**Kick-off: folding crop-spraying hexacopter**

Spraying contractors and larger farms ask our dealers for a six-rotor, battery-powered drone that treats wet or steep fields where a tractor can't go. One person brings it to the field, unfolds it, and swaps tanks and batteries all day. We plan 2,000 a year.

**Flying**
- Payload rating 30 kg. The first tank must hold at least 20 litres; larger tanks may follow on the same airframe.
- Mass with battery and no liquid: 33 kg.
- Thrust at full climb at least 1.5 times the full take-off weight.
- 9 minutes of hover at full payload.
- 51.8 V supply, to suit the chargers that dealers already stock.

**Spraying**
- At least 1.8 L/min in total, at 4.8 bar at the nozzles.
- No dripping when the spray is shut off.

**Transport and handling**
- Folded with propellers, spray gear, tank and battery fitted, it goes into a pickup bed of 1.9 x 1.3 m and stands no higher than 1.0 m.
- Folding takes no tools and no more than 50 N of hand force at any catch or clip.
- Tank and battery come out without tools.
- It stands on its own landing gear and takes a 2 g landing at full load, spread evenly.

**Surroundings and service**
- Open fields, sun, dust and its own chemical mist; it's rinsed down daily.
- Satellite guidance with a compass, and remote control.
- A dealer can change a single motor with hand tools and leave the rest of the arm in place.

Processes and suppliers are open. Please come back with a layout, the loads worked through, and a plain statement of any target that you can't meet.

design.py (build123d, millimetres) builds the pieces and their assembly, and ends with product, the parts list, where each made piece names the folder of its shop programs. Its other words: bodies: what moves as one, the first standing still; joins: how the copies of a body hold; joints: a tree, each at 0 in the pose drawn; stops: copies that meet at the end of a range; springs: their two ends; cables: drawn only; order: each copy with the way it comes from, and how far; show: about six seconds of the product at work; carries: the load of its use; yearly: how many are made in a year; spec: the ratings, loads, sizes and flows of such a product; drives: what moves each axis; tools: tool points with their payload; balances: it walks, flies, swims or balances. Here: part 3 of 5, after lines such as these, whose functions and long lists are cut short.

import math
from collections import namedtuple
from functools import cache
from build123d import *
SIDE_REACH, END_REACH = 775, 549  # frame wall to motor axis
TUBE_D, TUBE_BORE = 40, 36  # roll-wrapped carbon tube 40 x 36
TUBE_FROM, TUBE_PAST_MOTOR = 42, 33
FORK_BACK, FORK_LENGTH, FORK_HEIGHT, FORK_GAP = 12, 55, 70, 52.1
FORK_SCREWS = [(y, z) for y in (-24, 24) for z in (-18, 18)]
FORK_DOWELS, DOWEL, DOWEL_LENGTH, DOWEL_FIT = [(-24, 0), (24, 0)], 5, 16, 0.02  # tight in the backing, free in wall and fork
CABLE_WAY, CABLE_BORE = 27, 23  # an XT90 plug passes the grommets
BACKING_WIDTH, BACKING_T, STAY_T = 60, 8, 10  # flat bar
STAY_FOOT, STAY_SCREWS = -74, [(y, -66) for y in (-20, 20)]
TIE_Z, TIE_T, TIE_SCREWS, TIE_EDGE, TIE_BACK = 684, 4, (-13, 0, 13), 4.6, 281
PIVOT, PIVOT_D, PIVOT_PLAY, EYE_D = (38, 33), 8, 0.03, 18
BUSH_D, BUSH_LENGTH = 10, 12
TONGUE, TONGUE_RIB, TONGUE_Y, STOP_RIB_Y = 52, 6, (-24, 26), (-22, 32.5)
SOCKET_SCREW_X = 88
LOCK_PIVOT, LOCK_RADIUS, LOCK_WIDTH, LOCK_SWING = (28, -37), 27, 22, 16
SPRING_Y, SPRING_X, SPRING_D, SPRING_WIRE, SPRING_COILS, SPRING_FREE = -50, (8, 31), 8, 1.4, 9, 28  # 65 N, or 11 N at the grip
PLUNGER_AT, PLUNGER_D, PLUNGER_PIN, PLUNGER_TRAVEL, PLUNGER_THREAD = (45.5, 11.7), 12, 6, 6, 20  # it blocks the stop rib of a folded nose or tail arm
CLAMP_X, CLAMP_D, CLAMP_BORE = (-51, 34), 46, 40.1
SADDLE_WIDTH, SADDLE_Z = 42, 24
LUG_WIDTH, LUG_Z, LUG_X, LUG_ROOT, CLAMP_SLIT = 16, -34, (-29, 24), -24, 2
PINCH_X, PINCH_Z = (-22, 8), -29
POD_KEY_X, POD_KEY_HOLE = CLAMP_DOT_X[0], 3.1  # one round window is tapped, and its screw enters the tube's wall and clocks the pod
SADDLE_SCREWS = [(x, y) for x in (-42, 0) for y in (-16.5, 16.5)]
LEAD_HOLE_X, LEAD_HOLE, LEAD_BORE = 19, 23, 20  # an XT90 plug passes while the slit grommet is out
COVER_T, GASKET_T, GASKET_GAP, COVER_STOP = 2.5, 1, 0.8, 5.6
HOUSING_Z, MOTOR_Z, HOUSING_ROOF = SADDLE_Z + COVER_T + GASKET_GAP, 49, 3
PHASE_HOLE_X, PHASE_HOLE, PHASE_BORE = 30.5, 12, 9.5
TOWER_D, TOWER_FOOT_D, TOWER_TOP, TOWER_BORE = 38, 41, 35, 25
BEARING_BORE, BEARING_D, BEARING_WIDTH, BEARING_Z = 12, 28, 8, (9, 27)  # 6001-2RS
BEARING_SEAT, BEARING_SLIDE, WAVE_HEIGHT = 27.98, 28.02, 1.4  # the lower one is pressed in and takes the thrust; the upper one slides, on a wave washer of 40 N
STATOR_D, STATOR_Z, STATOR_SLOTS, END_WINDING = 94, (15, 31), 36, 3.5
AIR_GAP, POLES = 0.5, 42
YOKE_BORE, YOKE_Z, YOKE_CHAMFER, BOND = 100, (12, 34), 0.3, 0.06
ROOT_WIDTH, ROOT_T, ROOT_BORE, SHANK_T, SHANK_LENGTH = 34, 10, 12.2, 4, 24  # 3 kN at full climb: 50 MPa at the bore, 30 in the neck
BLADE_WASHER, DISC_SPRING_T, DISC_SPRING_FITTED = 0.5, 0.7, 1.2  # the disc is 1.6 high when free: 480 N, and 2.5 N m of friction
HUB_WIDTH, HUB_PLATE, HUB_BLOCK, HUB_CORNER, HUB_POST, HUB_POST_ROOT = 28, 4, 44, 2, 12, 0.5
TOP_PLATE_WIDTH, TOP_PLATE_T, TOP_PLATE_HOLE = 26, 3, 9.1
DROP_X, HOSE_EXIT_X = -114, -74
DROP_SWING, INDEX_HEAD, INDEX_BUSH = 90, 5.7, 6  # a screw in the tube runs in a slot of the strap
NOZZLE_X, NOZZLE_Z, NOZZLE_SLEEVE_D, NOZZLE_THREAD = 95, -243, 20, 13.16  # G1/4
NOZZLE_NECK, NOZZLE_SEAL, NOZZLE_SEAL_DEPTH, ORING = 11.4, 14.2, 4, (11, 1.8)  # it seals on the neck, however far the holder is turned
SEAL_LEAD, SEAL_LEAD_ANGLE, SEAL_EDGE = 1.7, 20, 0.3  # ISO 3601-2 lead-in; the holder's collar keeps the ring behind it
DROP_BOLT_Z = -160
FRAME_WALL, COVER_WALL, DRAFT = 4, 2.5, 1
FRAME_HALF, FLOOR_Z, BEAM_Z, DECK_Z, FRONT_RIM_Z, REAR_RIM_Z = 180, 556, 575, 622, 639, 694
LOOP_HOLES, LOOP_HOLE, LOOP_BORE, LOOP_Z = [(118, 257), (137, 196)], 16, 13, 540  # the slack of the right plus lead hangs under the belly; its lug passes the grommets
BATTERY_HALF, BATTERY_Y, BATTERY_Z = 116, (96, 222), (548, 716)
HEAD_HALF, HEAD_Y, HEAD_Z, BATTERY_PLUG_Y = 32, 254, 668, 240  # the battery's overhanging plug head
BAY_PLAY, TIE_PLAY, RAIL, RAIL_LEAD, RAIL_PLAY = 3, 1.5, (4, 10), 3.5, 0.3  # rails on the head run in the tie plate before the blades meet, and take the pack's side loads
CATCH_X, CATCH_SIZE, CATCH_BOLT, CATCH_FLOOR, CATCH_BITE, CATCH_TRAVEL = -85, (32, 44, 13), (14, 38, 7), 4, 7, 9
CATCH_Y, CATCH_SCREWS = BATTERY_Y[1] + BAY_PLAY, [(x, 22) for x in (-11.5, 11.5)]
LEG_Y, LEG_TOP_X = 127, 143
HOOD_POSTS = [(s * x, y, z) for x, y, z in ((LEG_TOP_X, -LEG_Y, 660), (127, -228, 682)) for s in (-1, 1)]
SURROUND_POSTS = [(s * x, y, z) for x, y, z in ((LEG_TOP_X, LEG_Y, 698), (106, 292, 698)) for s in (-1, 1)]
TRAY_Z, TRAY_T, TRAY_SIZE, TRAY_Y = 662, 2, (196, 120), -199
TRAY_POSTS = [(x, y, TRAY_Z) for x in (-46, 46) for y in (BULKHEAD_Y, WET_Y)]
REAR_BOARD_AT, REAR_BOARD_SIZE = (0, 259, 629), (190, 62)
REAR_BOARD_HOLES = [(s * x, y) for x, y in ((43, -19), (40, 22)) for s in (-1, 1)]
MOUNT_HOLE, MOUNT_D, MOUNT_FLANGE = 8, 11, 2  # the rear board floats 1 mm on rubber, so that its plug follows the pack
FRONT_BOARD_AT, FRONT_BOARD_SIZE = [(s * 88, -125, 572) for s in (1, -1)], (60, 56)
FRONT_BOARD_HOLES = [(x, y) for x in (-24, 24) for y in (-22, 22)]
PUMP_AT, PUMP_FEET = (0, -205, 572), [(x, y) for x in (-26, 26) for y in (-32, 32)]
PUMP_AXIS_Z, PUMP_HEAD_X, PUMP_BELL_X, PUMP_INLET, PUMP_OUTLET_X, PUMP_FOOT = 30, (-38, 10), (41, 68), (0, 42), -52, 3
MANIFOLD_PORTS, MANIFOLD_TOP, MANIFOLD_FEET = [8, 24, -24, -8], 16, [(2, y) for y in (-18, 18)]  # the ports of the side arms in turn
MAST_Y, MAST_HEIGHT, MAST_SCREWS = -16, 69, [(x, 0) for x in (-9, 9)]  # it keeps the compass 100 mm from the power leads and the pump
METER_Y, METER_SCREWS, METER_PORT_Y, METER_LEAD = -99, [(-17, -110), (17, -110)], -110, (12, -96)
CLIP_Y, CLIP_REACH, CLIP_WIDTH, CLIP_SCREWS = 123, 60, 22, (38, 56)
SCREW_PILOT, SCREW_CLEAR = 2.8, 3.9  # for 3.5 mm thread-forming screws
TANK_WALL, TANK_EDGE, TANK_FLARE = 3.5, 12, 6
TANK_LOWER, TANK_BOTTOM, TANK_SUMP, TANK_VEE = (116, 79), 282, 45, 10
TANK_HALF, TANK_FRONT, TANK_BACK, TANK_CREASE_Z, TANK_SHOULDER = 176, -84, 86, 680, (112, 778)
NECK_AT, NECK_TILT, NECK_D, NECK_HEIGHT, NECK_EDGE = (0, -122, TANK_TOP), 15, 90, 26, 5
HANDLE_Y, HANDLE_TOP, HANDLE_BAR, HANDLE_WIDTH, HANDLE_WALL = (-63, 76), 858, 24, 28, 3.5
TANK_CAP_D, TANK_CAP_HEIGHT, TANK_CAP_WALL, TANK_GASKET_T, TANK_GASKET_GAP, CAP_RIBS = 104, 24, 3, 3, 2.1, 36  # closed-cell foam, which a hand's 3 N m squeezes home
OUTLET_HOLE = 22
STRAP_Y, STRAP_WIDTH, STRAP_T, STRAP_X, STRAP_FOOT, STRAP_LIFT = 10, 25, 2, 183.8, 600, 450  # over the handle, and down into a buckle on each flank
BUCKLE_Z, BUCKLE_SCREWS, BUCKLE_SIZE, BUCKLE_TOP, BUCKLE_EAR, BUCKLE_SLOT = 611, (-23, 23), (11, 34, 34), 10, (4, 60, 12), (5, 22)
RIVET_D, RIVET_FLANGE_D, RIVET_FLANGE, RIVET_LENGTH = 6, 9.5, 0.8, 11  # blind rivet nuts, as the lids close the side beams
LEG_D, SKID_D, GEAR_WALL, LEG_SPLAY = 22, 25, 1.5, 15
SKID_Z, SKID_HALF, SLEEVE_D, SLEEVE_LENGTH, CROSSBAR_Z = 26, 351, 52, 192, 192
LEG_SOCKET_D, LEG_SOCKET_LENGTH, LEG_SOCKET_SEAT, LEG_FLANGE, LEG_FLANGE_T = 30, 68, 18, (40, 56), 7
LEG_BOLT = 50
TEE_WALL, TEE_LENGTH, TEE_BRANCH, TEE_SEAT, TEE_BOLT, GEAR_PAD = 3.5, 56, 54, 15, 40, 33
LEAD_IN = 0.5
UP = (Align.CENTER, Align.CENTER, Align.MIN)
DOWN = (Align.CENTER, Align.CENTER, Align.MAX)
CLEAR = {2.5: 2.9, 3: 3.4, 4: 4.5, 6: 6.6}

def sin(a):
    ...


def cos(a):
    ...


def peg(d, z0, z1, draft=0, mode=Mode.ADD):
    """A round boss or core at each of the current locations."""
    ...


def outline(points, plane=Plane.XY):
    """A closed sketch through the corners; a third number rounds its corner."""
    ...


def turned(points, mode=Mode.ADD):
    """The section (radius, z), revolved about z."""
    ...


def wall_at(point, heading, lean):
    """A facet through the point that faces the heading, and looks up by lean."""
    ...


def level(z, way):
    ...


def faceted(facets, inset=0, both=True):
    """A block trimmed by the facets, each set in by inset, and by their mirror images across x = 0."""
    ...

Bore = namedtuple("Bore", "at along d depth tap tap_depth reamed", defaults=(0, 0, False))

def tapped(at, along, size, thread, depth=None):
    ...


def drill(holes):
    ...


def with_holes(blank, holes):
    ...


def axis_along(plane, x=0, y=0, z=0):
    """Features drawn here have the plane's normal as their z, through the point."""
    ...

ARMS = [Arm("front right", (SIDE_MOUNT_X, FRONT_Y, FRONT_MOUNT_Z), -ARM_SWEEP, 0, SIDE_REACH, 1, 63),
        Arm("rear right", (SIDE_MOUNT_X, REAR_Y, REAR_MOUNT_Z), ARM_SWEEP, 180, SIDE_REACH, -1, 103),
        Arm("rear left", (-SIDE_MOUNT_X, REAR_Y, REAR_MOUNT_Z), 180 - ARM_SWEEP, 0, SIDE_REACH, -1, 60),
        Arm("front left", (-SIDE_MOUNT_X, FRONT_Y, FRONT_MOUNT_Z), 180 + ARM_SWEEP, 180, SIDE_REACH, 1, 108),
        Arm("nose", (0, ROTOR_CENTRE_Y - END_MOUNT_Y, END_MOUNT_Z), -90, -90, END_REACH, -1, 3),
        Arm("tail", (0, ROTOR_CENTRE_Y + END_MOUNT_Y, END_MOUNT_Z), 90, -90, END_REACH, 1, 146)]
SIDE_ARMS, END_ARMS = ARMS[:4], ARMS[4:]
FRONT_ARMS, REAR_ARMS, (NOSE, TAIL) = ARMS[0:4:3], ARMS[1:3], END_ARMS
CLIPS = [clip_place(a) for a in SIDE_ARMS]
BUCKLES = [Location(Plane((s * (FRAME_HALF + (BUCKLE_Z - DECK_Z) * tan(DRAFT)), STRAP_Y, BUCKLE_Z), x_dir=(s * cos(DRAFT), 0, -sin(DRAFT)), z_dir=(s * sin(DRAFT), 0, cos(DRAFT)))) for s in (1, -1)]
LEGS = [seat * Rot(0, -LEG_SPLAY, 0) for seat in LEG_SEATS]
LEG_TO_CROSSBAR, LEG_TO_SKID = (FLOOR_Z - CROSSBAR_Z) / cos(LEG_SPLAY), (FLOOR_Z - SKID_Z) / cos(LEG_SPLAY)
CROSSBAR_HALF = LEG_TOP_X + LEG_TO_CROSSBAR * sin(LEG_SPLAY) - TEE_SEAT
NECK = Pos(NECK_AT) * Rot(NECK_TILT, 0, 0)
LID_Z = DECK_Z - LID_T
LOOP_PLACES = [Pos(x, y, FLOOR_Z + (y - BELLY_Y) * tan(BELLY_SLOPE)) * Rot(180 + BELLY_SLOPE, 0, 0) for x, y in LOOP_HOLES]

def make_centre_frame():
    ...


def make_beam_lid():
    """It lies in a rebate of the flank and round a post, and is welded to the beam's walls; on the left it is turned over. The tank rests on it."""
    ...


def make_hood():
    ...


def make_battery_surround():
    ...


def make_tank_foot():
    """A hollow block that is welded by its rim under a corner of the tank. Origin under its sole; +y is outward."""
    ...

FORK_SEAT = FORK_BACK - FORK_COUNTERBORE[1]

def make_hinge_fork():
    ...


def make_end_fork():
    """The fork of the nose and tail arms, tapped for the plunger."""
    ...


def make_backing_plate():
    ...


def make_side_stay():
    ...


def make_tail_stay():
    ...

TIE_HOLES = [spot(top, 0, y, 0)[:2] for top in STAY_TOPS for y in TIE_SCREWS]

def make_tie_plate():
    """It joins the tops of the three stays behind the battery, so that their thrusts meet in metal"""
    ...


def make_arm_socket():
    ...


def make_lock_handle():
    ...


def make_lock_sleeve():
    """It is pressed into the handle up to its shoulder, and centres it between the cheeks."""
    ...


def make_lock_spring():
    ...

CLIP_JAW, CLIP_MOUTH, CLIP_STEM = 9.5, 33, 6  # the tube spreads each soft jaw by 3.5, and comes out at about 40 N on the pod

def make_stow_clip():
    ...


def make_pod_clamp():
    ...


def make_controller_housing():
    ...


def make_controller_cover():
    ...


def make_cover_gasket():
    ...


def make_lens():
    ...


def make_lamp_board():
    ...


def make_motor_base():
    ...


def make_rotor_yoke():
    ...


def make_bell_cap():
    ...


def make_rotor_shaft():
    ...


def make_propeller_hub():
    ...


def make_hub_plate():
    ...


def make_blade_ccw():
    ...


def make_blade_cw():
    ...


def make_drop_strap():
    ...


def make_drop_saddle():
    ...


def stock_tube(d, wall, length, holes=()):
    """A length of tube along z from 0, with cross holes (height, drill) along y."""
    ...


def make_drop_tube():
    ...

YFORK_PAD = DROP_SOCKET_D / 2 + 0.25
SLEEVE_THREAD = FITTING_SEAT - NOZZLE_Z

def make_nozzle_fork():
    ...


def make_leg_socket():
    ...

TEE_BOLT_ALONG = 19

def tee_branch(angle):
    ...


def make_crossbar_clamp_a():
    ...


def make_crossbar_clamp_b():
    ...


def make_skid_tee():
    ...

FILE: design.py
LEG_FOOT = LEG_TO_SKID - TEE_SEAT
LEG_TUBE = (LEG_D, GEAR_WALL, LEG_FOOT - LEG_SOCKET_SEAT, [(LEG_FOOT - LEG_BOLT, 4.2), (LEG_FOOT - LEG_TO_CROSSBAR + TEE_BOLT_ALONG, 4.2)])
CROSSBAR_TUBE = (LEG_D, GEAR_WALL, 2 * CROSSBAR_HALF, [(TEE_BOLT - TEE_SEAT, 4.2), (2 * CROSSBAR_HALF - TEE_BOLT + TEE_SEAT, 4.2)])
SKID_TUBE = (SKID_D, GEAR_WALL, 2 * SKID_HALF, [(SKID_HALF + s * (LEG_Y - TEE_BOLT_ALONG), 4.2) for s in (-1, 1)])
LEG_FOOT_HOLE = Bore((LEG_D / 2, 0, TEE_BOLT - TEE_SEAT), (-1, 0, 0), 4.2, LEG_D)


def make_leg():
    return with_holes(stock_tube(*LEG_TUBE), [LEG_FOOT_HOLE])


def make_crossbar():
    return stock_tube(*CROSSBAR_TUBE)


def make_skid():
    return stock_tube(*SKID_TUBE)


SLEEVE_BORE = SKID_D - 1


def make_skid_sleeve():
    return stock_tube(SLEEVE_D, (SLEEVE_D - SLEEVE_BORE) / 2, SLEEVE_LENGTH)


# ---------------------------------------------------------------- boards and tray
TRAY_HOLES, TRAY_CORNER = [*[(x, y - TRAY_Y) for x, y, _ in TRAY_POSTS], *[(x, y + MAST_Y) for x, y in MAST_SCREWS]], 14


def plate(size, corner, thickness, holes, d=SCREW_CLEAR):
    with BuildPart() as sheet:
        with BuildSketch():
            RectangleRounded(*size, corner)
            with Locations(holes):
                Circle(d / 2, mode=Mode.SUBTRACT)
        extrude(amount=thickness)
    return sheet.part


def make_avionics_tray():
    return plate(TRAY_SIZE, TRAY_CORNER, TRAY_T, TRAY_HOLES)


BOARD_CORNER, FRONT_BOARD_T, REAR_BOARD_T = 3, 2, 3
PLUG_SIZE, PIN, PIN_IN, PIN_HOLE, PIN_LENGTH = (21, 10, 34), 5.5, 5, 4.8, 3.5  # XT90 socket with its plug in it
POLES_ACROSS = (-PIN, PIN)  # plus and minus in every plug's own frame: an XT90 has plus at its flat side, and minus at its chamfered one
BATTERY_PLUG_SIZE, BLADES, BLADE_SIZE, BLADE_DEPTH = (54, 14), [s * x for x in (13, 8, 18, 23) for s in (-1, 1)], (1.5, 10), 14  # plus on the left
BLADE_SLOT = (2, 12)  # each blade's tail is soldered into a plated slot
TERMINAL_SIZE, TERMINAL_PINS, TERMINAL_HOLE = (10, 10, 9), [(x, y) for x in (-2.8, 2.8) for y in (-2.8, 2.8)], 2.5
# plugs on the rear board: x, y of the soldered end, and the way that the leads leave
REAR_PLUGS = [(60, -20, 1), (-60, -20, -1), (54, 2, -1)]  # rear right, rear left, tail
FRONT_PLUGS = [(12, y) for y in (-14, 14, 0)]  # the last is fused
REAR_TERMINALS, FRONT_TERMINALS = [(x, y) for x in (64, -64) for y in (2, 20)], [(-17, y) for y in (-10, 10)]  # plus, then minus, of each main
BATTERY_PINS = [(x, BATTERY_PLUG_Y - REAR_BOARD_AT[1]) for x in BLADES]
REAR_PINS = [[(x + s * PIN_IN, y + s * p) for p in POLES_ACROSS] for x, y, s in REAR_PLUGS]
FRONT_PINS = [[(x + p, y) for p in POLES_ACROSS] for x, y in FRONT_PLUGS]


def terminal_pins(*terminals):
    return [(x + u, y + v) for x, y in terminals for u, v in TERMINAL_PINS]


def make_rear_board():
    with BuildPart() as board:
        add(plate(REAR_BOARD_SIZE, BOARD_CORNER, REAR_BOARD_T, REAR_BOARD_HOLES, MOUNT_HOLE))
        for pins, d in ((sum(REAR_PINS, []), PIN_HOLE), (terminal_pins(*REAR_TERMINALS), TERMINAL_HOLE)):
            with Locations(pins):
                Hole(d / 2)
        with BuildSketch():
            with Locations(BATTERY_PINS):
                SlotOverall(*BLADE_SLOT[::-1], rotation=90)
        extrude(amount=REAR_BOARD_T, mode=Mode.SUBTRACT)
    return board.part


def make_front_board():
    with BuildPart() as board:
        add(plate(FRONT_BOARD_SIZE, BOARD_CORNER, FRONT_BOARD_T, FRONT_BOARD_HOLES))
        for pins, d in ((sum(FRONT_PINS, []), PIN_HOLE), (terminal_pins(*FRONT_TERMINALS), TERMINAL_HOLE)):
            with Locations(pins):
                Hole(d / 2)
    return board.part


# ---------------------------------------------------------------- standard parts
CAP_HEAD = {3: (5.5, 2.5), 4: (7, 3), 6: (10, 5)}  # ISO 4762: head, key
BUTTON_HEAD = {2.5: (4.7, 1.4, 1.5), 3: (5.7, 1.65, 2), 4: (7.6, 2.2, 2.5), 5: (9.5, 2.75, 3), 6: (10.5, 3.3, 4)}  # ISO 7380: head, height, key
NUTS = {3: (5.5, 2.4, 4), 4: (7, 3.2, 5)}  # ISO 10511: flats, hexagon's height, height


def hex_socket(key, top, depth):
    with BuildSketch(Plane.XY.offset(top)) as hexagon:
        RegularPolygon(key / 2, 6, major_radius=False)
    extrude(hexagon.sketch, -depth, mode=Mode.SUBTRACT)


def shank(d, length):
    lead = min(0.12 * d, 0.6)
    return [(0, -length), (d / 2 - lead, -length), (d / 2, lead - length), (d / 2, 0)]


def make_cap_screw(d, length):
    head, key = CAP_HEAD[d]
    with BuildPart() as screw:
        turned([*shank(d, length), (head / 2, 0), (head / 2, 0.9 * d), (head / 2 - 0.1 * d, d), (0, d)])
        hex_socket(key, d, 0.55 * d)
    return screw.part


def make_button_screw(d, length):
    head, height, key = BUTTON_HEAD[d]
    with BuildPart() as screw:
        turned([*shank(d, length), (head / 2, 0), (head / 2, 0.15 * height), (0.45 * head, 0.4 * height), (0.62 * key, height), (0, height)])
        hex_socket(key, height, 0.6 * height)
    return screw.part


def make_tapping_screw(d, length):
    with BuildPart() as screw:
        turned([(0, -length), (0.1 * d, -length), (d / 2, 0.8 * d - length), (d / 2, 0), (0.95 * d, 0), (0.95 * d, 0.48 * d), (0.64 * d, 0.83 * d), (0, 0.83 * d)])
        with Locations((0, 0, 0.83 * d)):
            for angle in (0, 90):
                Box(d, 0.22 * d, 0.45 * d, rotation=(0, 0, angle), align=DOWN, mode=Mode.SUBTRACT)
    return screw.part


def make_lock_nut(d):
    flats, hexagon, height = NUTS[d]
    with BuildPart() as nut:
        with BuildSketch():
            RegularPolygon(flats / 2, 6, major_radius=False)
        extrude(amount=hexagon)
        peg(0.94 * flats, hexagon, height, 18)
        Hole(d / 2)
    return nut.part


def make_flanged_screw(d, length):
    """ISO 7380-2."""
    with BuildPart() as screw:
        add(make_button_screw(d, length))
        peg(2.27 * d, 0, 0.2 * d)
    return screw.part


SHOULDER_THREAD, SHOULDER_NECK = 11, 2.6


def make_shoulder_screw():
    """ISO 7379; origin at the end of its shoulder."""
    r = (PIVOT_D - PIVOT_PLAY) / 2
    with BuildPart() as screw:
        turned([*shank(6, SHOULDER_THREAD)[:3], (3, -SHOULDER_NECK), (2.3, -SHOULDER_NECK), (2.3, 0), (r - 0.25, 0), (r, 0.25), (r, FORK_HEIGHT), (6.5, FORK_HEIGHT), (6.5, FORK_HEIGHT + 5), (6, FORK_HEIGHT + 5.5), (0, FORK_HEIGHT + 5.5)])
        hex_socket(4, FORK_HEIGHT + 5.5, 3.3)
    return screw.part


def make_plain_nut(d, flats, height, flange=0):
    with BuildPart() as nut:
        with BuildSketch():
            RegularPolygon(flats / 2, 6, major_radius=False)
        extrude(amount=height)
        if flange:
            turned([(0, 0), (flange / 2, 0), (flange / 2, 1.1), (flats / 2 - 0.1, 2), (0, 2)])
        Hole(d / 2)
    return nut.part


def make_dowel():
    with BuildPart() as dowel:
        peg(DOWEL, 0, DOWEL_LENGTH)
        chamfer(dowel.edges().filter_by(GeomType.CIRCLE), 0.5)
    return dowel.part


def make_disc_spring():
    """As it is fitted."""
    with BuildPart() as disc:
        turned([(12.5, 0), (12.5, DISC_SPRING_T), (6.1, DISC_SPRING_FITTED), (6.1, DISC_SPRING_FITTED - DISC_SPRING_T)])
    return disc.part


def make_wave_washer():
    """As it is fitted."""
    sheet, wave = 0.3, (WAVE_HEIGHT - 0.3) / 2
    rims = [Edge.make_spline([(d / 2 * cos(a), d / 2 * sin(a), wave + wave * cos(3 * a)) for a in range(0, 360, 10)], periodic=True) for d in (23, 27.6)]
    with BuildPart() as washer:
        extrude(Face.make_surface_from_curves(*rims), sheet, dir=(0, 0, 1))
    return washer.part


def make_o_ring(bore, cord):
    with BuildPart() as ring:
        Torus((bore + cord) / 2, cord / 2)
    return ring.part


def make_ring(bore, d, length, edge=0):
    """Washers, spacers, bushes and bearing rings."""
    with BuildPart() as ring:
        peg(d, 0, length)
        Hole(bore / 2)
        if edge:
            chamfer(ring.edges().filter_by(GeomType.CIRCLE), edge)
    return ring.part


def make_grommet(hole, bore):
    """A flanged rubber bush, a little over its hole; origin under the flange."""
    with BuildPart() as grommet:
        peg(hole + 3.5, 0, 1)
        peg(1.03 * hole + 0.2, 0, -6)
        Hole(bore / 2)
    return grommet.part


def make_skid_plug():
    with BuildPart() as plug:
        peg(SKID_D, 0, 4)
        fillet(plug.faces().sort_by(Axis.Z)[-1].edges(), 1.6)
        peg(SKID_D - 2 * GEAR_WALL - 2.4, 0, -13)
        for k in range(1, 5):
            peg(SKID_D - 2 * GEAR_WALL, -2.8 * k, 0.9 - 2.8 * k)  # the ribs are 1.5 larger when free, and are drawn as the bore bends them
        peg(SKID_D - 2 * GEAR_WALL - 5.6, 0, -13, mode=Mode.SUBTRACT)
    return plug.part


# ---------------------------------------------------------------- bought units
def index_hole(side):
    """The thread for the drop's index screw, in a right (1) or left (-1) tube."""
    out = Vector(-side * sin(DROP_SWING / 2), cos(DROP_SWING / 2), 0)
    return tapped(out * TUBE_D / 2 + Vector(0, 0, SIDE_REACH + DROP_X - TUBE_FROM), -out, 3, INDEX_BUSH, INDEX_BUSH)


def make_arm_tube(reach, across):
    """Its y looks up. It is drilled for the socket's screws, which lie across, and for the pod's key screw; the leads leave by an open slot at its end."""
    motor = reach - TUBE_FROM
    with BuildPart() as tube:
        add(stock_tube(TUBE_D, (TUBE_D - TUBE_BORE) / 2, motor + TUBE_PAST_MOTOR))
        drill([Bore(Vector(across) * TUBE_D / 2 + Vector(0, 0, SOCKET_SCREW_X - TUBE_FROM), -Vector(across), 4.2, TUBE_D), Bore((TUBE_D / 2, 0, motor + POD_KEY_X), (-1, 0, 0), POD_KEY_HOLE, 4)])
        with BuildSketch(Plane.XZ):
            with Locations((0, motor + LEAD_HOLE_X + LEAD_HOLE / 2)):
                SlotCenterToCenter(LEAD_HOLE, LEAD_HOLE, rotation=90)
        extrude(amount=-TUBE_D, mode=Mode.SUBTRACT)
    return tube.part


def make_side_tube(side):
    """With a bonded bush for the index screw, and across from it the hole through which the hose leaves."""
    index = index_hole(side)
    with BuildPart() as tube:
        add(make_arm_tube(SIDE_REACH, (0, 1, 0)))
        with Locations(Plane(index.at, z_dir=index.along)):
            peg(INDEX_BUSH, 1, INDEX_BUSH)
        drill([index, Bore(index.at + index.along * TUBE_D + Vector(0, 0, HOSE_EXIT_X - DROP_X), -index.along, PHASE_HOLE, 4)])
    return tube.part


def make_stator():
    """36 wound teeth on a laminated core."""
    with BuildPart() as stator:
        peg(58, *STATOR_Z)
        with BuildSketch(Plane.XY.offset(STATOR_Z[0])):
            with PolarLocations(STATOR_D / 2 - 1.2, STATOR_SLOTS):
                Rectangle(2.2, 6)
        extrude(amount=STATOR_Z[1] - STATOR_Z[0])
        with BuildSketch(Plane.XY.offset(STATOR_Z[0] - END_WINDING)):
            with PolarLocations(36.8, STATOR_SLOTS):
                Polygon((-8.3, -2.2), (8.2, -3.4), (8.2, 3.4), (-8.3, 2.2), align=None)
        extrude(amount=STATOR_Z[1] - STATOR_Z[0] + 2 * END_WINDING)
        Hole(TOWER_D / 2)
        chamfer(stator.edges().filter_by(GeomType.CIRCLE).group_by(SortBy.RADIUS)[0], LEAD_IN)
    return stator.part


def make_magnet_ring():
    """42 magnets in their cage."""
    z0, z1 = STATOR_Z[0] - 0.5, STATOR_Z[1] + 0.5
    with BuildPart() as ring:
        with BuildSketch(Plane.XY.offset(z0)):
            Circle((YOKE_BORE - BOND) / 2)
            Circle(STATOR_D / 2 + AIR_GAP, mode=Mode.SUBTRACT)
            with PolarLocations(STATOR_D / 2 + AIR_GAP, POLES):
                Rectangle(3, 1, mode=Mode.SUBTRACT)
        extrude(amount=z1 - z0)
    return ring.part


ESC_X, ESC_Z, ESC_HALF = (-86, 6), (29.5, 40), 19
PHASE_Y, PHASE_Z, BULLET = (-9, 9, 15), 32.5, 4


def make_speed_controller():
    with BuildPart() as esc:
        with Locations((sum(ESC_X) / 2, 0, ESC_Z[0])):
            Box(ESC_X[1] - ESC_X[0], 2 * ESC_HALF, ESC_Z[1] - ESC_Z[0], align=UP)
        with Locations((-41, 0, ESC_Z[1])):  # heat spreader, bonded to the housing's roof
            Box(32, 34, MOTOR_Z - HOUSING_ROOF - ESC_Z[1], align=UP)
        with Locations((-77, -8, ESC_Z[1] + 5.5), (-77, 8, ESC_Z[1] + 5.5)):  # link capacitors
            Cylinder(6.25, 18, rotation=(0, 90, 0))
        with Locations(Plane.YZ):  # sockets for the phase leads' bullet plugs
            with Locations([(y, PHASE_Z) for y in PHASE_Y]):
                peg(BULLET + 1.5, ESC_X[1], ESC_X[1] + BULLET)
    return esc.part


def make_plunger_body():
    """Origin under its hexagon."""
    with BuildPart() as body:
        turned([(0, -PLUNGER_THREAD), (PLUNGER_D / 2 - 0.9, -PLUNGER_THREAD), (PLUNGER_D / 2, 0.9 - PLUNGER_THREAD), (PLUNGER_D / 2, 0), (0, 0)])
        with BuildSketch():
            RegularPolygon(7, 6, major_radius=False)
        extrude(amount=7)
        Hole(PLUNGER_PIN / 2 + 0.03)
    return body.part


def make_plunger_pin():
    """With its knob, and with the pin out."""
    r, tip = PLUNGER_PIN / 2, -PLUNGER_THREAD - PLUNGER_TRAVEL
    with BuildPart() as pin:
        turned([(0, tip), (r - 0.5, tip), (r, tip + 0.5), (r, 7.3), (7.7, 7.3), (7.7, 15, 8), (12.5, 21, 2), (12.5, 27, 5), (5, 31.3, 8), (0, 31.3)])
    return pin.part


NOZZLE_CAP_Z, VALVE_Z, NOZZLE_STUD = -30, -16, 14


def make_nozzle_body():
    """Origin under the fork's sleeve; the anti-drip valve points to +x."""
    with BuildPart() as body:
        peg(NOZZLE_THREAD, NOZZLE_SEAL_DEPTH + 0.7, NOZZLE_STUD)  # G1/4
        peg(NOZZLE_NECK, 0, NOZZLE_STUD)
        peg(NOZZLE_SEAL - 0.2, 0, SEAL_LEAD)  # the collar that backs the O-ring
        with BuildSketch():  # the lock nut, which is drawn up once the fan is aimed; one piece with the holder
            RegularPolygon(8.5, 6, major_radius=False)
        extrude(amount=-5)
        peg(16, -5, NOZZLE_CAP_Z - 6)
        with axis_along(Plane.YZ, z=VALVE_Z):
            peg(19, 0, 14)
            peg(30, 14, 28, 4)
            peg(15, 28, 37, 5)
        peg(6, NOZZLE_STUD, NOZZLE_CAP_Z - 6, mode=Mode.SUBTRACT)
    return body.part


def make_nozzle_cap():
    with BuildPart() as cap:
        turned([(8, NOZZLE_CAP_Z - 1), (13.5, NOZZLE_CAP_Z - 1, 1), (13.5, NOZZLE_CAP_Z - 15, 2), (7.5, NOZZLE_CAP_Z - 23), (5, NOZZLE_CAP_Z - 28), (0.6, NOZZLE_CAP_Z - 28),
                (0.6, NOZZLE_CAP_Z - 24), (3, NOZZLE_CAP_Z - 20), (3, NOZZLE_CAP_Z - 6), (8, NOZZLE_CAP_Z - 6)])
        for s in (-1, 1):
            extrude(outline([(s * 11, NOZZLE_CAP_Z - 2), (s * 19, NOZZLE_CAP_Z - 6, 2), (s * 19, NOZZLE_CAP_Z - 19, 2), (s * 9, NOZZLE_CAP_Z - 19)], Plane.YZ), 2.5, both=True)
    return cap.part


def make_hose_collet():
    """A push-in fitting for 6 mm hose; origin at its mouth."""
    with BuildPart() as collet:
        peg(NOZZLE_THREAD, -2, -15)  # G1/4
        peg(15, 0, -2)
        peg(6.1, 0, -12, mode=Mode.SUBTRACT)
        Hole(2)
    return collet.part


TEE_Y, TEE_PORT_X, TEE_PORT_Z, TEE_INLET_Z = 7, 19, -13, 16

def make_drop_tee():
    """Origin where its eye bears on the fork; 8 mm hose in from above, 6 mm out to both sides."""
    with BuildPart() as fitting:
        with Locations((0, TEE_Y, TEE_PORT_Z)):
            Cylinder(6, 2 * TEE_PORT_X, rotation=(0, 90, 0))
        with Locations((12, TEE_Y)):
            peg(13.6, TEE_PORT_Z, TEE_INLET_Z)
        with Locations(Plane.XZ):
            peg(9, 0, -TEE_Y)
            with Locations((2, -4, -TEE_Y)):
                Box(10, 10, 4, align=UP)
            Hole(1.6)
        with Locations((0, TEE_Y, TEE_PORT_Z)):
            Cylinder(3.05, 2 * TEE_PORT_X, rotation=(0, 90, 0), mode=Mode.SUBTRACT)
        with Locations((12, TEE_Y)):
            peg(8.1, TEE_PORT_Z, TEE_INLET_Z, mode=Mode.SUBTRACT)
    return fitting.part


OUTLET_Z, OUTLET_Y, OUTLET_DEPTH, STRAINER_D = -8, -44, 15.5, 18
COUPLING_D, COUPLING_DEPTH, COUPLING_GRIP, COUPLING_BORE = 11, 14, 10, 7


def make_tank_outlet():
    """Both halves of the coupling shut by themselves when they part; their valves aren't drawn"""
    with BuildPart() as outlet:
        peg(56, 0, -3)
        peg(40, -3, -OUTLET_DEPTH, 5)
        peg(OUTLET_HOLE - 0.4, 0, TANK_WALL)
        with axis_along(Plane.XZ, z=OUTLET_Z):
            peg(14.6, 0, -OUTLET_Y)
            with Locations((0, 0, -OUTLET_Y - 2)):  # the latch, which a thumb presses
                Box(23, 9, 10, align=DOWN)
            peg(COUPLING_D + 0.1, -OUTLET_Y, -OUTLET_Y - COUPLING_DEPTH, mode=Mode.SUBTRACT)
            peg(COUPLING_BORE, 0, -OUTLET_Y, mode=Mode.SUBTRACT)
        peg(STRAINER_D + 0.2, TANK_WALL, -OUTLET_DEPTH - 2, mode=Mode.SUBTRACT)
    return outlet.part


def make_strainer():
    """It comes out of the outlet from below. Its bayonet and seal aren't drawn, and its mesh is drawn as slots"""
    with BuildPart() as strainer:
        with BuildSketch(Plane.XY.offset(-OUTLET_DEPTH)):
            RegularPolygon(12, 6, major_radius=False)
        extrude(amount=-2.5)
        peg(STRAINER_D, -OUTLET_DEPTH, 30)
        peg(STRAINER_D - 3, 2 - OUTLET_DEPTH, 28, mode=Mode.SUBTRACT)
        with axis_along(Plane.XZ, z=OUTLET_Z):
            peg(COUPLING_BORE, 0, STRAINER_D, mode=Mode.SUBTRACT)
        with PolarLocations(STRAINER_D / 2, 6):
            with Locations((0, 0, TANK_WALL + 0.5)):
                Box(8, 4, 22, align=UP, mode=Mode.SUBTRACT)
    return strainer.part


def make_hose_plug():
    """Origin at the mouth of the coupling's socket, which lies toward -z."""
    with BuildPart() as plug:
        peg(14, 0, COUPLING_GRIP)
        peg(COUPLING_D, 0, 0.5 - COUPLING_DEPTH)
        chamfer(plug.edges().filter_by(GeomType.CIRCLE).sort_by(Axis.Z)[0], 1)
        peg(10, COUPLING_GRIP, 2, mode=Mode.SUBTRACT)
        Hole(COUPLING_BORE / 2)
    return plug.part


def make_tank_strap():
    """Drawn taut and with its tongues in one piece; its adjuster and free end aren't drawn"""
    inner = [level(HANDLE_TOP, 1), wall_at((9.5, 0, HANDLE_TOP), 0, 52), wall_at((TANK_HALF + 0.6, 0, TANK_CREASE_Z), 0, 34), wall_at((STRAP_X, 0, DECK_Z + 4), 0, 7), wall_at((STRAP_X, 0, 0), 0, 0)]
    ends = [level(STRAP_FOOT, -1), *[wall_at((0, STRAP_Y + s * STRAP_WIDTH / 2, 0), s * 90, 0) for s in (-1, 1)]]
    with BuildPart() as strap:
        add(faceted([*[plane.offset(STRAP_T) for plane in inner], *ends]))
        add(faceted(inner), mode=Mode.SUBTRACT)
    return strap.part


def make_tank_buckle():
    """Its body bears on the flank, and its ears on the rivet nuts' flanges; the latch inside isn't drawn"""
    (depth, width, height), (ear, reach, lug), (slot_x, slot_depth) = BUCKLE_SIZE, BUCKLE_EAR, BUCKLE_SLOT
    outward = (Align.MIN, Align.CENTER, Align.CENTER)
    with BuildPart() as buckle:
        with Locations((0, 0, BUCKLE_TOP - height / 2)):
            Box(depth, width, height, align=outward)
        with Locations((RIVET_FLANGE, 0, 0)):
            Box(ear, reach, lug, align=outward)
        with Locations((depth, 0, BUCKLE_TOP - height + 8)):  # the push button
            Box(2, 16, 10, align=outward)
        with Locations((slot_x, 0, BUCKLE_TOP)):
            Box(STRAP_T + 0.6, STRAP_WIDTH + 1, slot_depth, align=DOWN, mode=Mode.SUBTRACT)
        drill([Bore((RIVET_FLANGE + ear, y, 0), (-1, 0, 0), CLEAR[4], ear) for y in BUCKLE_SCREWS])
    return buckle.part


def make_rivet_nut():
    """Origin under its flange; its bulge behind the wall isn't drawn"""
    with BuildPart() as nut:
        peg(RIVET_FLANGE_D, 0, RIVET_FLANGE)
        peg(RIVET_D, 0, -RIVET_LENGTH)
        Hole(2)
    return nut.part


METER_SIZE, METER_INLET_Y, METER_FITTING = (50, 46, 38), 12, 28


def make_flow_meter():
    """Origin on the frame's underside."""
    with BuildPart() as meter:
        Box(*METER_SIZE, align=DOWN)
        fillet(meter.edges().filter_by(Axis.Z), 7)
        with Locations((0, METER_PORT_Y - METER_Y)):
            peg(15, 0, 12)
            peg(10, 12, -22, mode=Mode.SUBTRACT)
        with Locations((0, METER_INLET_Y)):
            peg(NOZZLE_THREAD, -METER_SIZE[2], -METER_SIZE[2] + 9, mode=Mode.SUBTRACT)
            peg(10, -METER_SIZE[2], -14, mode=Mode.SUBTRACT)
        with Locations((0, 0, -18)):
            Box(12, 34, 10, mode=Mode.SUBTRACT)
        with Locations([(x, y - METER_Y) for x, y in METER_SCREWS]):
            peg(4, 0, -10, mode=Mode.SUBTRACT)
    return meter.part


def make_meter_fitting():
    with BuildPart() as fitting:
        peg(NOZZLE_THREAD, 0, -7)  # G1/4
        with BuildSketch():
            RegularPolygon(8.5, 6, major_radius=False)
        extrude(amount=5)
        peg(15, 5, METER_FITTING)
        peg(10.1, METER_FITTING, 6, mode=Mode.SUBTRACT)
        Hole(4)
    return fitting.part


def make_pump_body():
    with BuildPart() as pump:
        add(plate((68, 78), 5, PUMP_FOOT, PUMP_FEET))
        with Locations((sum(PUMP_HEAD_X) / 2, 0, PUMP_FOOT)):
            Box(PUMP_HEAD_X[1] - PUMP_HEAD_X[0], 50, 2 * PUMP_AXIS_Z - 6, align=UP)
        with axis_along(Plane.YZ, z=PUMP_AXIS_Z):
            peg(48, PUMP_HEAD_X[1], PUMP_BELL_X[0] - 1)
            peg(40, PUMP_BELL_X[0] - 1, PUMP_BELL_X[1] - 6)
            peg(15, PUMP_HEAD_X[0], PUMP_OUTLET_X)
            peg(10, PUMP_OUTLET_X, PUMP_INLET[0], mode=Mode.SUBTRACT)
            peg(6.06, PUMP_HEAD_X[1], PUMP_BELL_X[1], mode=Mode.SUBTRACT)
        with axis_along(Plane.XZ, PUMP_INLET[0], 0, PUMP_AXIS_Z):
            peg(15, -25, -PUMP_INLET[1])
            peg(10, 5, -PUMP_INLET[1], mode=Mode.SUBTRACT)
    return pump.part


def make_pump_rotor():
    with BuildPart() as rotor:
        with axis_along(Plane.YZ, z=PUMP_AXIS_Z):
            peg(48, *PUMP_BELL_X)
            peg(41, PUMP_BELL_X[0], PUMP_BELL_X[1] - 5.9, mode=Mode.SUBTRACT)
            peg(6, PUMP_HEAD_X[1] + 0.1, PUMP_BELL_X[1])
    return rotor.part


def make_manifold():
    """Origin at the pump's outlet, into which its stem plugs; four 8 mm ports look up, and its foot is screwed down beside the pump's."""
    with BuildPart() as manifold:
        with Locations((-2, 0, -PUMP_AXIS_Z)):
            add(plate((19, 48), 2, PUMP_FOOT, [(x + 2, y) for x, y in MANIFOLD_FEET]))
        with Locations((-10, 0, -PUMP_AXIS_Z)):
            Box(3, 44, PUMP_AXIS_Z, align=UP)
        with Locations(Plane.YZ):
            peg(10, 12, -10)
        with Locations((-10, 0, 0)):
            Cylinder(8, 66, rotation=(90, 0, 0))
            with Locations([(0, y) for y in MANIFOLD_PORTS]):
                peg(14, 0, MANIFOLD_TOP)
                peg(8.1, 0, MANIFOLD_TOP, mode=Mode.SUBTRACT)
            Cylinder(5, 60, rotation=(90, 0, 0), mode=Mode.SUBTRACT)
        with Locations(Plane.YZ):
            peg(7, 12, -10, mode=Mode.SUBTRACT)
    return manifold.part


def plug_body():
    w, t, length = PLUG_SIZE
    with BuildPart() as plug:
        extrude(outline([(-w / 2, -t / 2), (w / 2 - 2.5, -t / 2), (w / 2, 2.5 - t / 2), (w / 2, t / 2 - 2.5), (w / 2 - 2.5, t / 2), (-w / 2, t / 2)]), length)
        with Locations((0, -t / 2, length - 8), (0, t / 2, length - 8)):
            Box(12, 1.2, 8, mode=Mode.SUBTRACT)
    return plug.part


def make_power_plug():
    with BuildPart() as plug:
        add(plug_body())
        with GridLocations(2 * PIN, 1, 2, 1):
            peg(PIN_HOLE - 0.3, 0, -PIN_LENGTH)
    return plug.part


def make_angle_plug():
    """It lies on the board, and its leads leave toward +x."""
    with BuildPart() as plug:
        with axis_along(Plane.YZ, z=PLUG_SIZE[1] / 2):
            add(plug_body())
        with Locations([(PIN_IN, p) for p in POLES_ACROSS]):
            peg(PIN_HOLE - 0.3, 1, -PIN_LENGTH)
    return plug.part


LUG_PALM, LUG_BARREL, LUG_REACH, LUG_ELBOW, LUG_TOP = (11, 2), 8, 24, 11, 20


def make_terminal():
    with BuildPart() as terminal:
        Box(*TERMINAL_SIZE, align=UP)
        Hole(2.5)
        with Locations(TERMINAL_PINS):
            peg(TERMINAL_HOLE - 0.3, 0, -PIN_LENGTH)
    return terminal.part


def make_lug(angled):
    """Origin under its eye; the lead leaves toward +x, or upward."""
    (width, palm), r = LUG_PALM, LUG_BARREL / 2
    with BuildPart() as lug:
        with BuildSketch():
            SlotCenterPoint((LUG_ELBOW / 2 - 1, 0), (0, 0), width)
            Circle(2.65, mode=Mode.SUBTRACT)
        extrude(amount=palm)
        with Locations(Pos(LUG_ELBOW, 0, LUG_TOP) if angled else Pos(LUG_REACH, 0, r + 0.2) * Plane.YZ.location):
            peg(LUG_BARREL, 0, 1 - LUG_TOP if angled else 9 - LUG_REACH)
            peg(5.5, 0, -12, mode=Mode.SUBTRACT)
    return lug.part


MOUNT_TOP, MOUNT_WASHER = MOUNT_FLANGE + REAR_BOARD_T + 0.1, (3.7, 11, 0.8)


def make_board_mount():
    """A flanged rubber bush on a steel sleeve, drawn as one piece"""
    with BuildPart() as mount:
        peg(MOUNT_D, 0, MOUNT_FLANGE)
        peg(MOUNT_HOLE + 0.2, MOUNT_FLANGE, MOUNT_TOP)
        Hole(SCREW_CLEAR / 2)
    return mount.part


BATTERY_PLUG_HEIGHT = HEAD_Z - REAR_BOARD_AT[2] - REAR_BOARD_T


def make_battery_plug():
    with BuildPart() as plug:
        Box(*BATTERY_PLUG_SIZE, BATTERY_PLUG_HEIGHT - 1, align=UP)
        with Locations([(x, 0, -PIN_LENGTH) for x in BLADES]):
            Box(*BLADE_SIZE, PIN_LENGTH + BATTERY_PLUG_HEIGHT + BLADE_DEPTH - 3, align=UP)
        extrude(plug.faces().group_by(Axis.Z)[-1], 3, taper=10)
    return plug.part


def make_battery():
    """Origin under its middle. Each blade enters between sprung contacts, which are drawn as a slot"""
    mid, height, head = sum(BATTERY_Y) / 2, BATTERY_Z[1] - BATTERY_Z[0], HEAD_Z - BATTERY_Z[0]
    slot, blades = (BLADE_SIZE[0] + 0.1, BLADE_SIZE[1] + 1), [(x, BATTERY_PLUG_Y - mid) for x in BLADES]
    with BuildPart() as rails:
        with Locations((0, BATTERY_PLUG_Y - mid, head)):
            Box(2 * (HEAD_HALF + RAIL[0]), RAIL[1], height - head - 2, align=UP)
        chamfer(rails.faces().sort_by(Axis.Z)[0].edges(), RAIL_LEAD)
    with BuildPart() as pack:
        Box(2 * BATTERY_HALF, BATTERY_Y[1] - BATTERY_Y[0], height, align=UP)
        fillet(pack.edges().filter_by(Axis.Z), 8)
        with Locations((0, (BATTERY_Y[1] + HEAD_Y) / 2 - mid - 1, height)):
            Box(2 * HEAD_HALF, HEAD_Y - BATTERY_Y[1] + 2, height - head, align=DOWN)
        fillet(pack.edges().filter_by(Axis.Z).group_by(Axis.Y)[-1], 5)
        chamfer(pack.faces().sort_by(Axis.Z)[-1].edges(), 2)
        chamfer(pack.faces().sort_by(Axis.Z)[0].edges(), 3)
        add(rails.part)
        with Locations((0, 0, height)):  # sunk grip
            Box(120, 70, 24, align=DOWN, mode=Mode.SUBTRACT)
            Box(120, 20, 9, align=DOWN)
        with Locations((CATCH_X, BATTERY_Y[1] - mid, TIE_Z + TIE_T + CATCH_FLOOR - 0.3 - BATTERY_Z[0])):  # the catch's bolt lies on this sill
            Box(CATCH_BOLT[0] + 4, 2 * CATCH_BITE + 4, CATCH_BOLT[2] + 4, align=UP, mode=Mode.SUBTRACT)
        with BuildSketch(Plane.XY.offset(head)):
            with Locations(blades):
                Rectangle(slot[0] + 2, slot[1] + 2)
        extrude(amount=1, taper=45, mode=Mode.SUBTRACT)
        with Locations([(x, y, head) for x, y in blades]):
            Box(*slot, BLADE_DEPTH + 2, align=UP, mode=Mode.SUBTRACT)
    return pack.part


CATCH_NOSE, CATCH_KNOB = -BAY_PLAY - CATCH_BITE, (10, 7, 28)
FROM_FRONT = (Align.CENTER, Align.MIN, Align.MIN)


def make_catch_body():
    """Origin under its front; the spring behind the bolt isn't drawn"""
    with BuildPart() as body:
        Box(*CATCH_SIZE, align=FROM_FRONT)
        fillet(body.edges().filter_by(Axis.Z), 3)
        with Locations((0, 0, CATCH_FLOOR - 0.05)):
            Box(CATCH_BOLT[0] + 0.2, CATCH_NOSE + CATCH_BOLT[1] + CATCH_TRAVEL, CATCH_BOLT[2] + 0.1, align=FROM_FRONT, mode=Mode.SUBTRACT)
        with Locations((0, 6, CATCH_FLOOR)):
            Box(CATCH_KNOB[0] + 0.2, CATCH_KNOB[1] + CATCH_TRAVEL, CATCH_SIZE[2], align=FROM_FRONT, mode=Mode.SUBTRACT)
        with Locations(CATCH_SCREWS):
            peg(4, 0, 9, mode=Mode.SUBTRACT)
    return body.part


def make_catch_bolt():
    """The pack's lower edge pushes it back by its bevel."""
    with BuildPart() as bolt:
        with Locations((0, CATCH_NOSE, CATCH_FLOOR)):
            Box(*CATCH_BOLT, align=FROM_FRONT)
        chamfer(bolt.edges().filter_by(Axis.X).group_by(Axis.Y)[0].sort_by(Axis.Z)[-1], CATCH_BOLT[2] - 1)
        with Locations((0, 6, CATCH_FLOOR)):
            Box(*CATCH_KNOB[:2], CATCH_KNOB[2] - CATCH_FLOOR, align=FROM_FRONT)
        fillet(bolt.faces().sort_by(Axis.Z)[-1].edges(), 2)
    return bolt.part


CONTROLLER_SIZE, MODULE_SIZE, ANTENNA_SIZE = (72, 46, 19), (36, 52, 14), (54, 15)
PORT_SIZE, PORT_HEIGHT = (6, 6, 4.5), 9  # keyed sockets, with the plugs of the signal leads in them
PORTS = {**{name: (x, CONTROLLER_SIZE[1] / 2) for name, x in zip(("front left", "rear left", "tail", "pump", "meter", "rear right", "front right"), range(-27, 28, 9))},
         "nose": (-27, -CONTROLLER_SIZE[1] / 2), "antenna": (27, -CONTROLLER_SIZE[1] / 2), "supply": (-CONTROLLER_SIZE[0] / 2, -7), "receiver": (CONTROLLER_SIZE[0] / 2, -7)}


def make_module(size, ports=()):
    with BuildPart() as module:
        Box(*size, align=UP)
        fillet(module.edges().filter_by(Axis.Z), 3)
        chamfer(module.faces().sort_by(Axis.Z)[-1].edges(), 1)
        for at in ports:
            with Locations((*at, PORT_HEIGHT)):
                Box(*PORT_SIZE)
    return module.part


def make_mast():
    with BuildPart() as mast:
        peg(28, 0, 6)
        peg(8, 6, MAST_HEIGHT - 2)
        peg(36, MAST_HEIGHT - 2, MAST_HEIGHT)
        with Locations(MAST_SCREWS):
            peg(3, 0, 6, mode=Mode.SUBTRACT)
    return mast.part


def make_antenna():
    with BuildPart() as antenna:
        peg(ANTENNA_SIZE[0], 0, ANTENNA_SIZE[1])
        fillet(antenna.faces().sort_by(Axis.Z)[-1].edges(), 6)
    return antenna.part


# ---------------------------------------------------------------- places
DOWNWARD, ALONG_X, ALONG_Y = Rot(180, 0, 0), Rot(0, 90, 0), Rot(-90, 0, 0)  # these turn a piece's +z to -z, +x and +y
BLADE_SEAT, BUSH_Z = HUB_PLATE + BLADE_WASHER + ROOT_T, (TONGUE - BUSH_LENGTH) / 2 - LEAD_IN
CROSSBAR_TEES = [leg * Pos(0, 0, -LEG_TO_CROSSBAR) for leg in LEGS]
SKID_TEES = [leg * Pos(0, 0, -LEG_TO_SKID) * Location(Plane((0, 0, 0), x_dir=(0, 0, -1), z_dir=(0, s, 0))) for leg, s in zip(LEGS, (1, -1, 1, -1))]
CROSSBARS = [Pos(-CROSSBAR_HALF, y, CROSSBAR_Z) * ALONG_X for y in (-LEG_Y, LEG_Y)]
SKID_X = LEG_TOP_X + LEG_TO_SKID * sin(LEG_SPLAY)
SKIDS = [Rot(0, 0, turn) * Pos(SKID_X, 0, SKID_Z) * Rot(0, -LEG_SPLAY, 0) * Location(Plane((0, -SKID_HALF, 0), x_dir=(0, 0, 1), z_dir=(0, 1, 0))) for turn in (0, 180)]
SKID_ENDS = [p for skid in SKIDS for p in (skid * DOWNWARD, skid * Pos(0, 0, 2 * SKID_HALF))]
# the middle of each cross bolt of the landing gear, with +z toward its head
GEAR_BOLTS = [place * ALONG_Y for place in (*[leg * Pos(0, 0, -LEG_BOLT) for leg in LEGS], *[t * Pos(0, 0, TEE_BOLT_ALONG) for t in CROSSBAR_TEES],
                                            *[t * Location(tee_branch(90 - LEG_SPLAY)) * Pos(0, 0, TEE_BOLT) for t in CROSSBAR_TEES],
                                            *[t * Pos(0, 0, TEE_BOLT_ALONG) for t in SKID_TEES], *[t * Pos(-TEE_BOLT, 0, 0) for t in SKID_TEES])]
NOZZLES = [a.drop * Rot(0, 0, turn) * Pos(NOZZLE_X, 0, NOZZLE_Z) for a in SIDE_ARMS for turn in (0, 180)]
COLLET_Z = SLEEVE_THREAD + 2
DROP_TEES = [a.drop * Pos(0, YFORK_PAD, DROP_BOLT_Z) for a in SIDE_ARMS]
SOCKET_SCREWS = [a.hinge * Pos(SOCKET_SCREW_X, 0, 0) * Rot(flip, 0, 0) * Pos(0, 0, TONGUE / 2) for a in ARMS for flip in (0, 180)]
# the end of each hinge screw's shoulder, with +z toward its head
PIVOT_BOLTS, LOCK_BOLTS = [[a.hinge * Pos(*at) * a.bolt_turn * Pos(0, 0, -FORK_HEIGHT / 2) for a in ARMS] for at in (PIVOT, LOCK_PIVOT)]
PLUNGERS = [a.hinge * Pos(*PLUNGER_AT, FORK_GAP / 2 + 0.3 + PLUNGER_THREAD) for a in END_ARMS]
TANK_CAP = NECK * Pos(0, 0, NECK_HEIGHT + TANK_GASKET_GAP)
METER, PUMP, TRAY = Pos(0, METER_Y, FLOOR_Z), Pos(PUMP_AT), Pos(0, TRAY_Y, TRAY_Z)
METER_INLET = METER * Pos(0, METER_INLET_Y, -METER_SIZE[2]) * DOWNWARD
MANIFOLD = PUMP * Pos(PUMP_OUTLET_X, 0, PUMP_AXIS_Z)
CONTROLLER, POWER_MODULE, RECEIVER, MAST = [TRAY * Pos(x, y, TRAY_T) for x, y in ((0, 26), (-72, 14), (72, 14), (0, MAST_Y))]
ANTENNA, CATCH = MAST * Pos(0, 0, MAST_HEIGHT), Pos(CATCH_X, CATCH_Y, TIE_Z + TIE_T)
HOSE_PLUG = Pos(0, OUTLET_Y, TANK_BOTTOM + OUTLET_Z) * Plane.XZ.location
ANGLE_PLUGS = [Pos(REAR_BOARD_AT) * Pos(x, y, REAR_BOARD_T) * Rot(0, 0, 90 - 90 * s) for x, y, s in REAR_PLUGS]
FRONT_BOARDS = [Pos(at) * Rot(0, 0, turn) for at, turn in zip(FRONT_BOARD_AT, (0, 180))]
PLUGS = [place * Pos(x, y, FRONT_BOARD_T) for place in FRONT_BOARDS for x, y in FRONT_PLUGS]
# plus and minus of the right main and of the left one, at the rear board and then at the front boards
TERMINALS = [*[Pos(REAR_BOARD_AT) * Pos(x, y, REAR_BOARD_T) * Rot(0, 0, 180 * (x < 0)) for x, y in REAR_TERMINALS], *[place * Pos(x, y, FRONT_BOARD_T) for place in FRONT_BOARDS for x, y in FRONT_TERMINALS]]
LUGS = [place * Pos(0, 0, TERMINAL_SIZE[2]) for place in TERMINALS]

if __name__ == "__main__":
    fork, backing, socket, handle, spring, clip = make_hinge_fork(), make_backing_plate(), make_arm_socket(), make_lock_handle(), make_lock_spring(), make_stow_clip()
    end_fork, side_stay, dowel, lock_sleeve, bush = make_end_fork(), make_side_stay(), make_dowel(), make_lock_sleeve(), make_ring(PIVOT_D, BUSH_D, BUSH_LENGTH, 0.2)
    shoulder_screw, flange_nut, plunger, plunger_pin, plunger_nut = make_shoulder_screw(), make_plain_nut(6, 10, 6, 14.2), make_plunger_body(), make_plunger_pin(), make_plain_nut(PLUNGER_D, 18, 6)
    bearing_spacer, wave_washer, disc_spring, o_ring = make_ring(BEARING_BORE + 0.1, 16, BEARING_Z[1] - BEARING_Z[0] - BEARING_WIDTH), make_wave_washer(), make_disc_spring(), make_o_ring(*ORING)
    right_tube, left_tube, end_tube = make_side_tube(1), make_side_tube(-1), make_arm_tube(END_REACH, (1, 0, 0))
    clamp, housing, cover, gasket, esc = make_pod_clamp(), make_controller_housing(), make_controller_cover(), make_cover_gasket(), make_speed_controller()
    hinge_grommet, lead_grommet, small_grommet = make_grommet(CABLE_WAY, CABLE_BORE), make_grommet(LEAD_HOLE, LEAD_BORE), make_grommet(PHASE_HOLE, PHASE_BORE)
    lens, lamp, base, stator, magnets = make_lens(), make_lamp_board(), make_motor_base(), make_stator(), make_magnet_ring()
    yoke, bell, shaft, hub, hub_plate = make_rotor_yoke(), make_bell_cap(), make_rotor_shaft(), make_propeller_hub(), make_hub_plate()
    inner_ring, outer_ring = make_ring(BEARING_BORE, 17.1, BEARING_WIDTH, 0.3), make_ring(17.2, BEARING_D, BEARING_WIDTH, 0.3)
    blade_ccw, blade_cw, blade_washer, shaft_washer = make_blade_ccw(), make_blade_cw(), make_ring(HUB_POST + 1, TOP_PLATE_WIDTH, BLADE_WASHER), make_ring(5.3, 15, 1)
    strap, saddle, drop_tube, nozzle_fork = make_drop_strap(), make_drop_saddle(), make_drop_tube(), make_nozzle_fork()
    nozzle, nozzle_cap, collet, drop_tee = make_nozzle_body(), make_nozzle_cap(), make_hose_collet(), make_drop_tee()
    leg_socket, leg, crossbar, skid, sleeve, skid_plug = make_leg_socket(), make_leg(), make_crossbar(), make_skid(), make_skid_sleeve(), make_skid_plug()
    clamp_a, clamp_b, skid_tee = make_crossbar_clamp_a(), make_crossbar_clamp_b(), make_skid_tee()
    foot, front_board, plug, angle_plug, module = make_tank_foot(), make_front_board(), make_power_plug(), make_angle_plug(), make_module(MODULE_SIZE)
    beam_lid, loop_grommet, mount, terminal, straight_lug, angle_lug = make_beam_lid(), make_grommet(LOOP_HOLE, LOOP_BORE), make_board_mount(), make_terminal(), make_lug(False), make_lug(True)
    m3x5, m3x35, m4x12, m4x16, m4x40, m6x16 = [make_cap_screw(*size) for size in ((3, 5), (3, 35), (4, 12), (4, 16), (4, 40), (6, 16))]
    b25x8, b3x5, b3x8, b4x8, b4x10, b4x16, b5x10, b6x12 = [make_button_screw(*size) for size in ((2.5, 8), (3, 5), (3, 8), (4, 8), (4, 10), (4, 16), (5, 10), (6, 12))]
    nut3, nut4, blade_screw, mount_washer = make_lock_nut(3), make_lock_nut(4), make_flanged_screw(6, 16), make_ring(*MOUNT_WASHER)
    small_tapper, tapper, long_tapper = [make_tapping_screw(*size) for size in ((2.9, 13), (3.5, 13), (3.5, 16))]
    buckle, rivet_nut = make_tank_buckle(), make_rivet_nut()
    assembly = Compound(children=[
        Location() * make_centre_frame(),  # Centre frame-1
        *[place * beam_lid for place in (Pos(0, 0, LID_Z), Pos(0, 0, DECK_Z) * Rot(0, 180, 0))],  # Beam lid
        *[place * loop_grommet for place in LOOP_PLACES],  # Loop grommet
        Location() * make_hood(),  # Hood-1
        Location() * make_battery_surround(),  # Battery surround-1
        *[Pos(x, y, z + COVER_WALL) * tapper for x, y, z in HOOD_POSTS + SURROUND_POSTS],  # Shell screw
        *[place * clip for place in CLIPS],  # Stow clip
        *[place * Pos(CLIP_STEM, y, 0) * ALONG_X * b4x16 for place in CLIPS for y in CLIP_SCREWS],  # Clip screw
        *[place * Pos(-FRAME_WALL, y, 0) * ALONG_X * DOWNWARD * nut4 for place in CLIPS for y in CLIP_SCREWS],  # Clip nut
        *[place * buckle for place in BUCKLES],  # Tank buckle
        *[place * Pos(0, y, 0) * ALONG_X * rivet_nut for place in BUCKLES for y in BUCKLE_SCREWS],  # Buckle nut
        *[place * Pos(RIVET_FLANGE + BUCKLE_EAR[0], y, 0) * ALONG_X * b4x16 for place in BUCKLES for y in BUCKLE_SCREWS],  # Buckle screw
        *[a.hinge * fork for a in SIDE_ARMS],  # Hinge fork
        *[a.hinge * end_fork for a in END_ARMS],  # End fork
        *[a.hinge * Pos(-(FRAME_WALL + DOWEL_LENGTH) / 2, y, z) * ALONG_X * dowel for a in ARMS for y, z in FORK_DOWELS],  # Fork dowel
        *[place * plunger for place in PLUNGERS],  # Plunger body
        *[place * Pos(0, 0, PLUNGER_TRAVEL) * plunger_pin for place in PLUNGERS],  # Plunger pin
        *[a.hinge * Pos(*PLUNGER_AT, FORK_HEIGHT / 2) * plunger_nut for a in END_ARMS],  # Plunger nut
        *[a.hinge * Pos(FORK_BACK, 0, 0) * ALONG_X * hinge_grommet for a in ARMS],  # Hinge grommet
        *[a.hinge * Pos(-FRAME_WALL - (STAY_T if a in (*REAR_ARMS, TAIL) else BACKING_T), 0, 0) * ALONG_X * DOWNWARD * hinge_grommet for a in ARMS],  # Inner grommet
        *[a.hinge * Pos(FORK_SEAT, y, z) * ALONG_X * m6x16 for a in ARMS for y, z in FORK_SCREWS],  # Fork screw
        *[a.hinge * backing for a in (*FRONT_ARMS, NOSE)],  # Backing plate
        *[a.root * side_stay for a in REAR_ARMS],  # Side stay
        *[a.root * Pos(0, y, z) * ALONG_X * b6x12 for a in REAR_ARMS for y, z in STAY_SCREWS],  # Stay screw
        TAIL.root * make_tail_stay(),  # Tail stay-1
        Pos(0, 0, TIE_Z) * make_tie_plate(),  # Tie plate-1
        *[Pos(x, y, TIE_Z + TIE_T) * b4x10 for x, y in TIE_HOLES],  # Tie screw
        CATCH * make_catch_body(),  # Catch body-1
        CATCH * make_catch_bolt(),  # Catch bolt-1
        *[CATCH * Pos(x, y, -TIE_T) * DOWNWARD * b4x10 for x, y in CATCH_SCREWS],  # Catch screw
        *[a.hinge * socket for a in ARMS],  # Arm socket
        *[a.hinge * Pos(*PIVOT, z - BUSH_LENGTH / 2) * bush for a in ARMS for z in (-BUSH_Z, BUSH_Z)],  # Pivot bush
        *[place * shoulder_screw for place in PIVOT_BOLTS],  # Pivot bolt
        *[place * DOWNWARD * flange_nut for place in PIVOT_BOLTS],  # Pivot nut
        *[a.hinge * handle for a in ARMS],  # Lock handle
        *[a.hinge * Pos(*LOCK_PIVOT) * lock_sleeve for a in ARMS],  # Lock sleeve
        *[place * shoulder_screw for place in LOCK_BOLTS],  # Lock screw
        *[place * DOWNWARD * flange_nut for place in LOCK_BOLTS],  # Lock nut
        *[a.hinge * Pos(SPRING_X[0], SPRING_Y, 0) * ALONG_X * spring for a in ARMS],  # Lock spring
        *[a.root * Location(Plane.YZ.offset(TUBE_FROM)) * right_tube for a in SIDE_ARMS if a.side > 0],  # Right arm tube
        *[a.root * Location(Plane.YZ.offset(TUBE_FROM)) * left_tube for a in SIDE_ARMS if a.side < 0],  # Left arm tube
        *[a.root * Location(Plane.YZ.offset(TUBE_FROM)) * end_tube for a in END_ARMS],  # End arm tube
        *[place * b4x8 for place in SOCKET_SCREWS],  # Socket screw
        *[a.pod * clamp for a in ARMS],  # Pod clamp
        *[a.pod * Pos(x, LUG_WIDTH / 2, PINCH_Z) * ALONG_Y * m4x16 for a in ARMS for x in PINCH_X],  # Pinch screw
        *[a.pod * Pos(POD_KEY_X, CLAMP_D / 2, 0) * ALONG_Y * b3x5 for a in ARMS],  # Key screw
        *[a.pod * Pos(0, 0, SADDLE_Z) * cover for a in ARMS],  # Controller cover
        *[a.pod * Pos(x, y, SADDLE_Z + COVER_T) * b4x8 for a in ARMS for x, y in SADDLE_SCREWS],  # Saddle screw
        *[a.pod * Pos(LEAD_HOLE_X, 0, SADDLE_Z + COVER_T) * lead_grommet for a in ARMS],  # Lead grommet
        *[a.pod * Pos(0, 0, HOUSING_Z - (GASKET_GAP + GASKET_T) / 2) * gasket for a in ARMS],  # Cover gasket
        *[a.pod * housing for a in ARMS],  # Controller housing
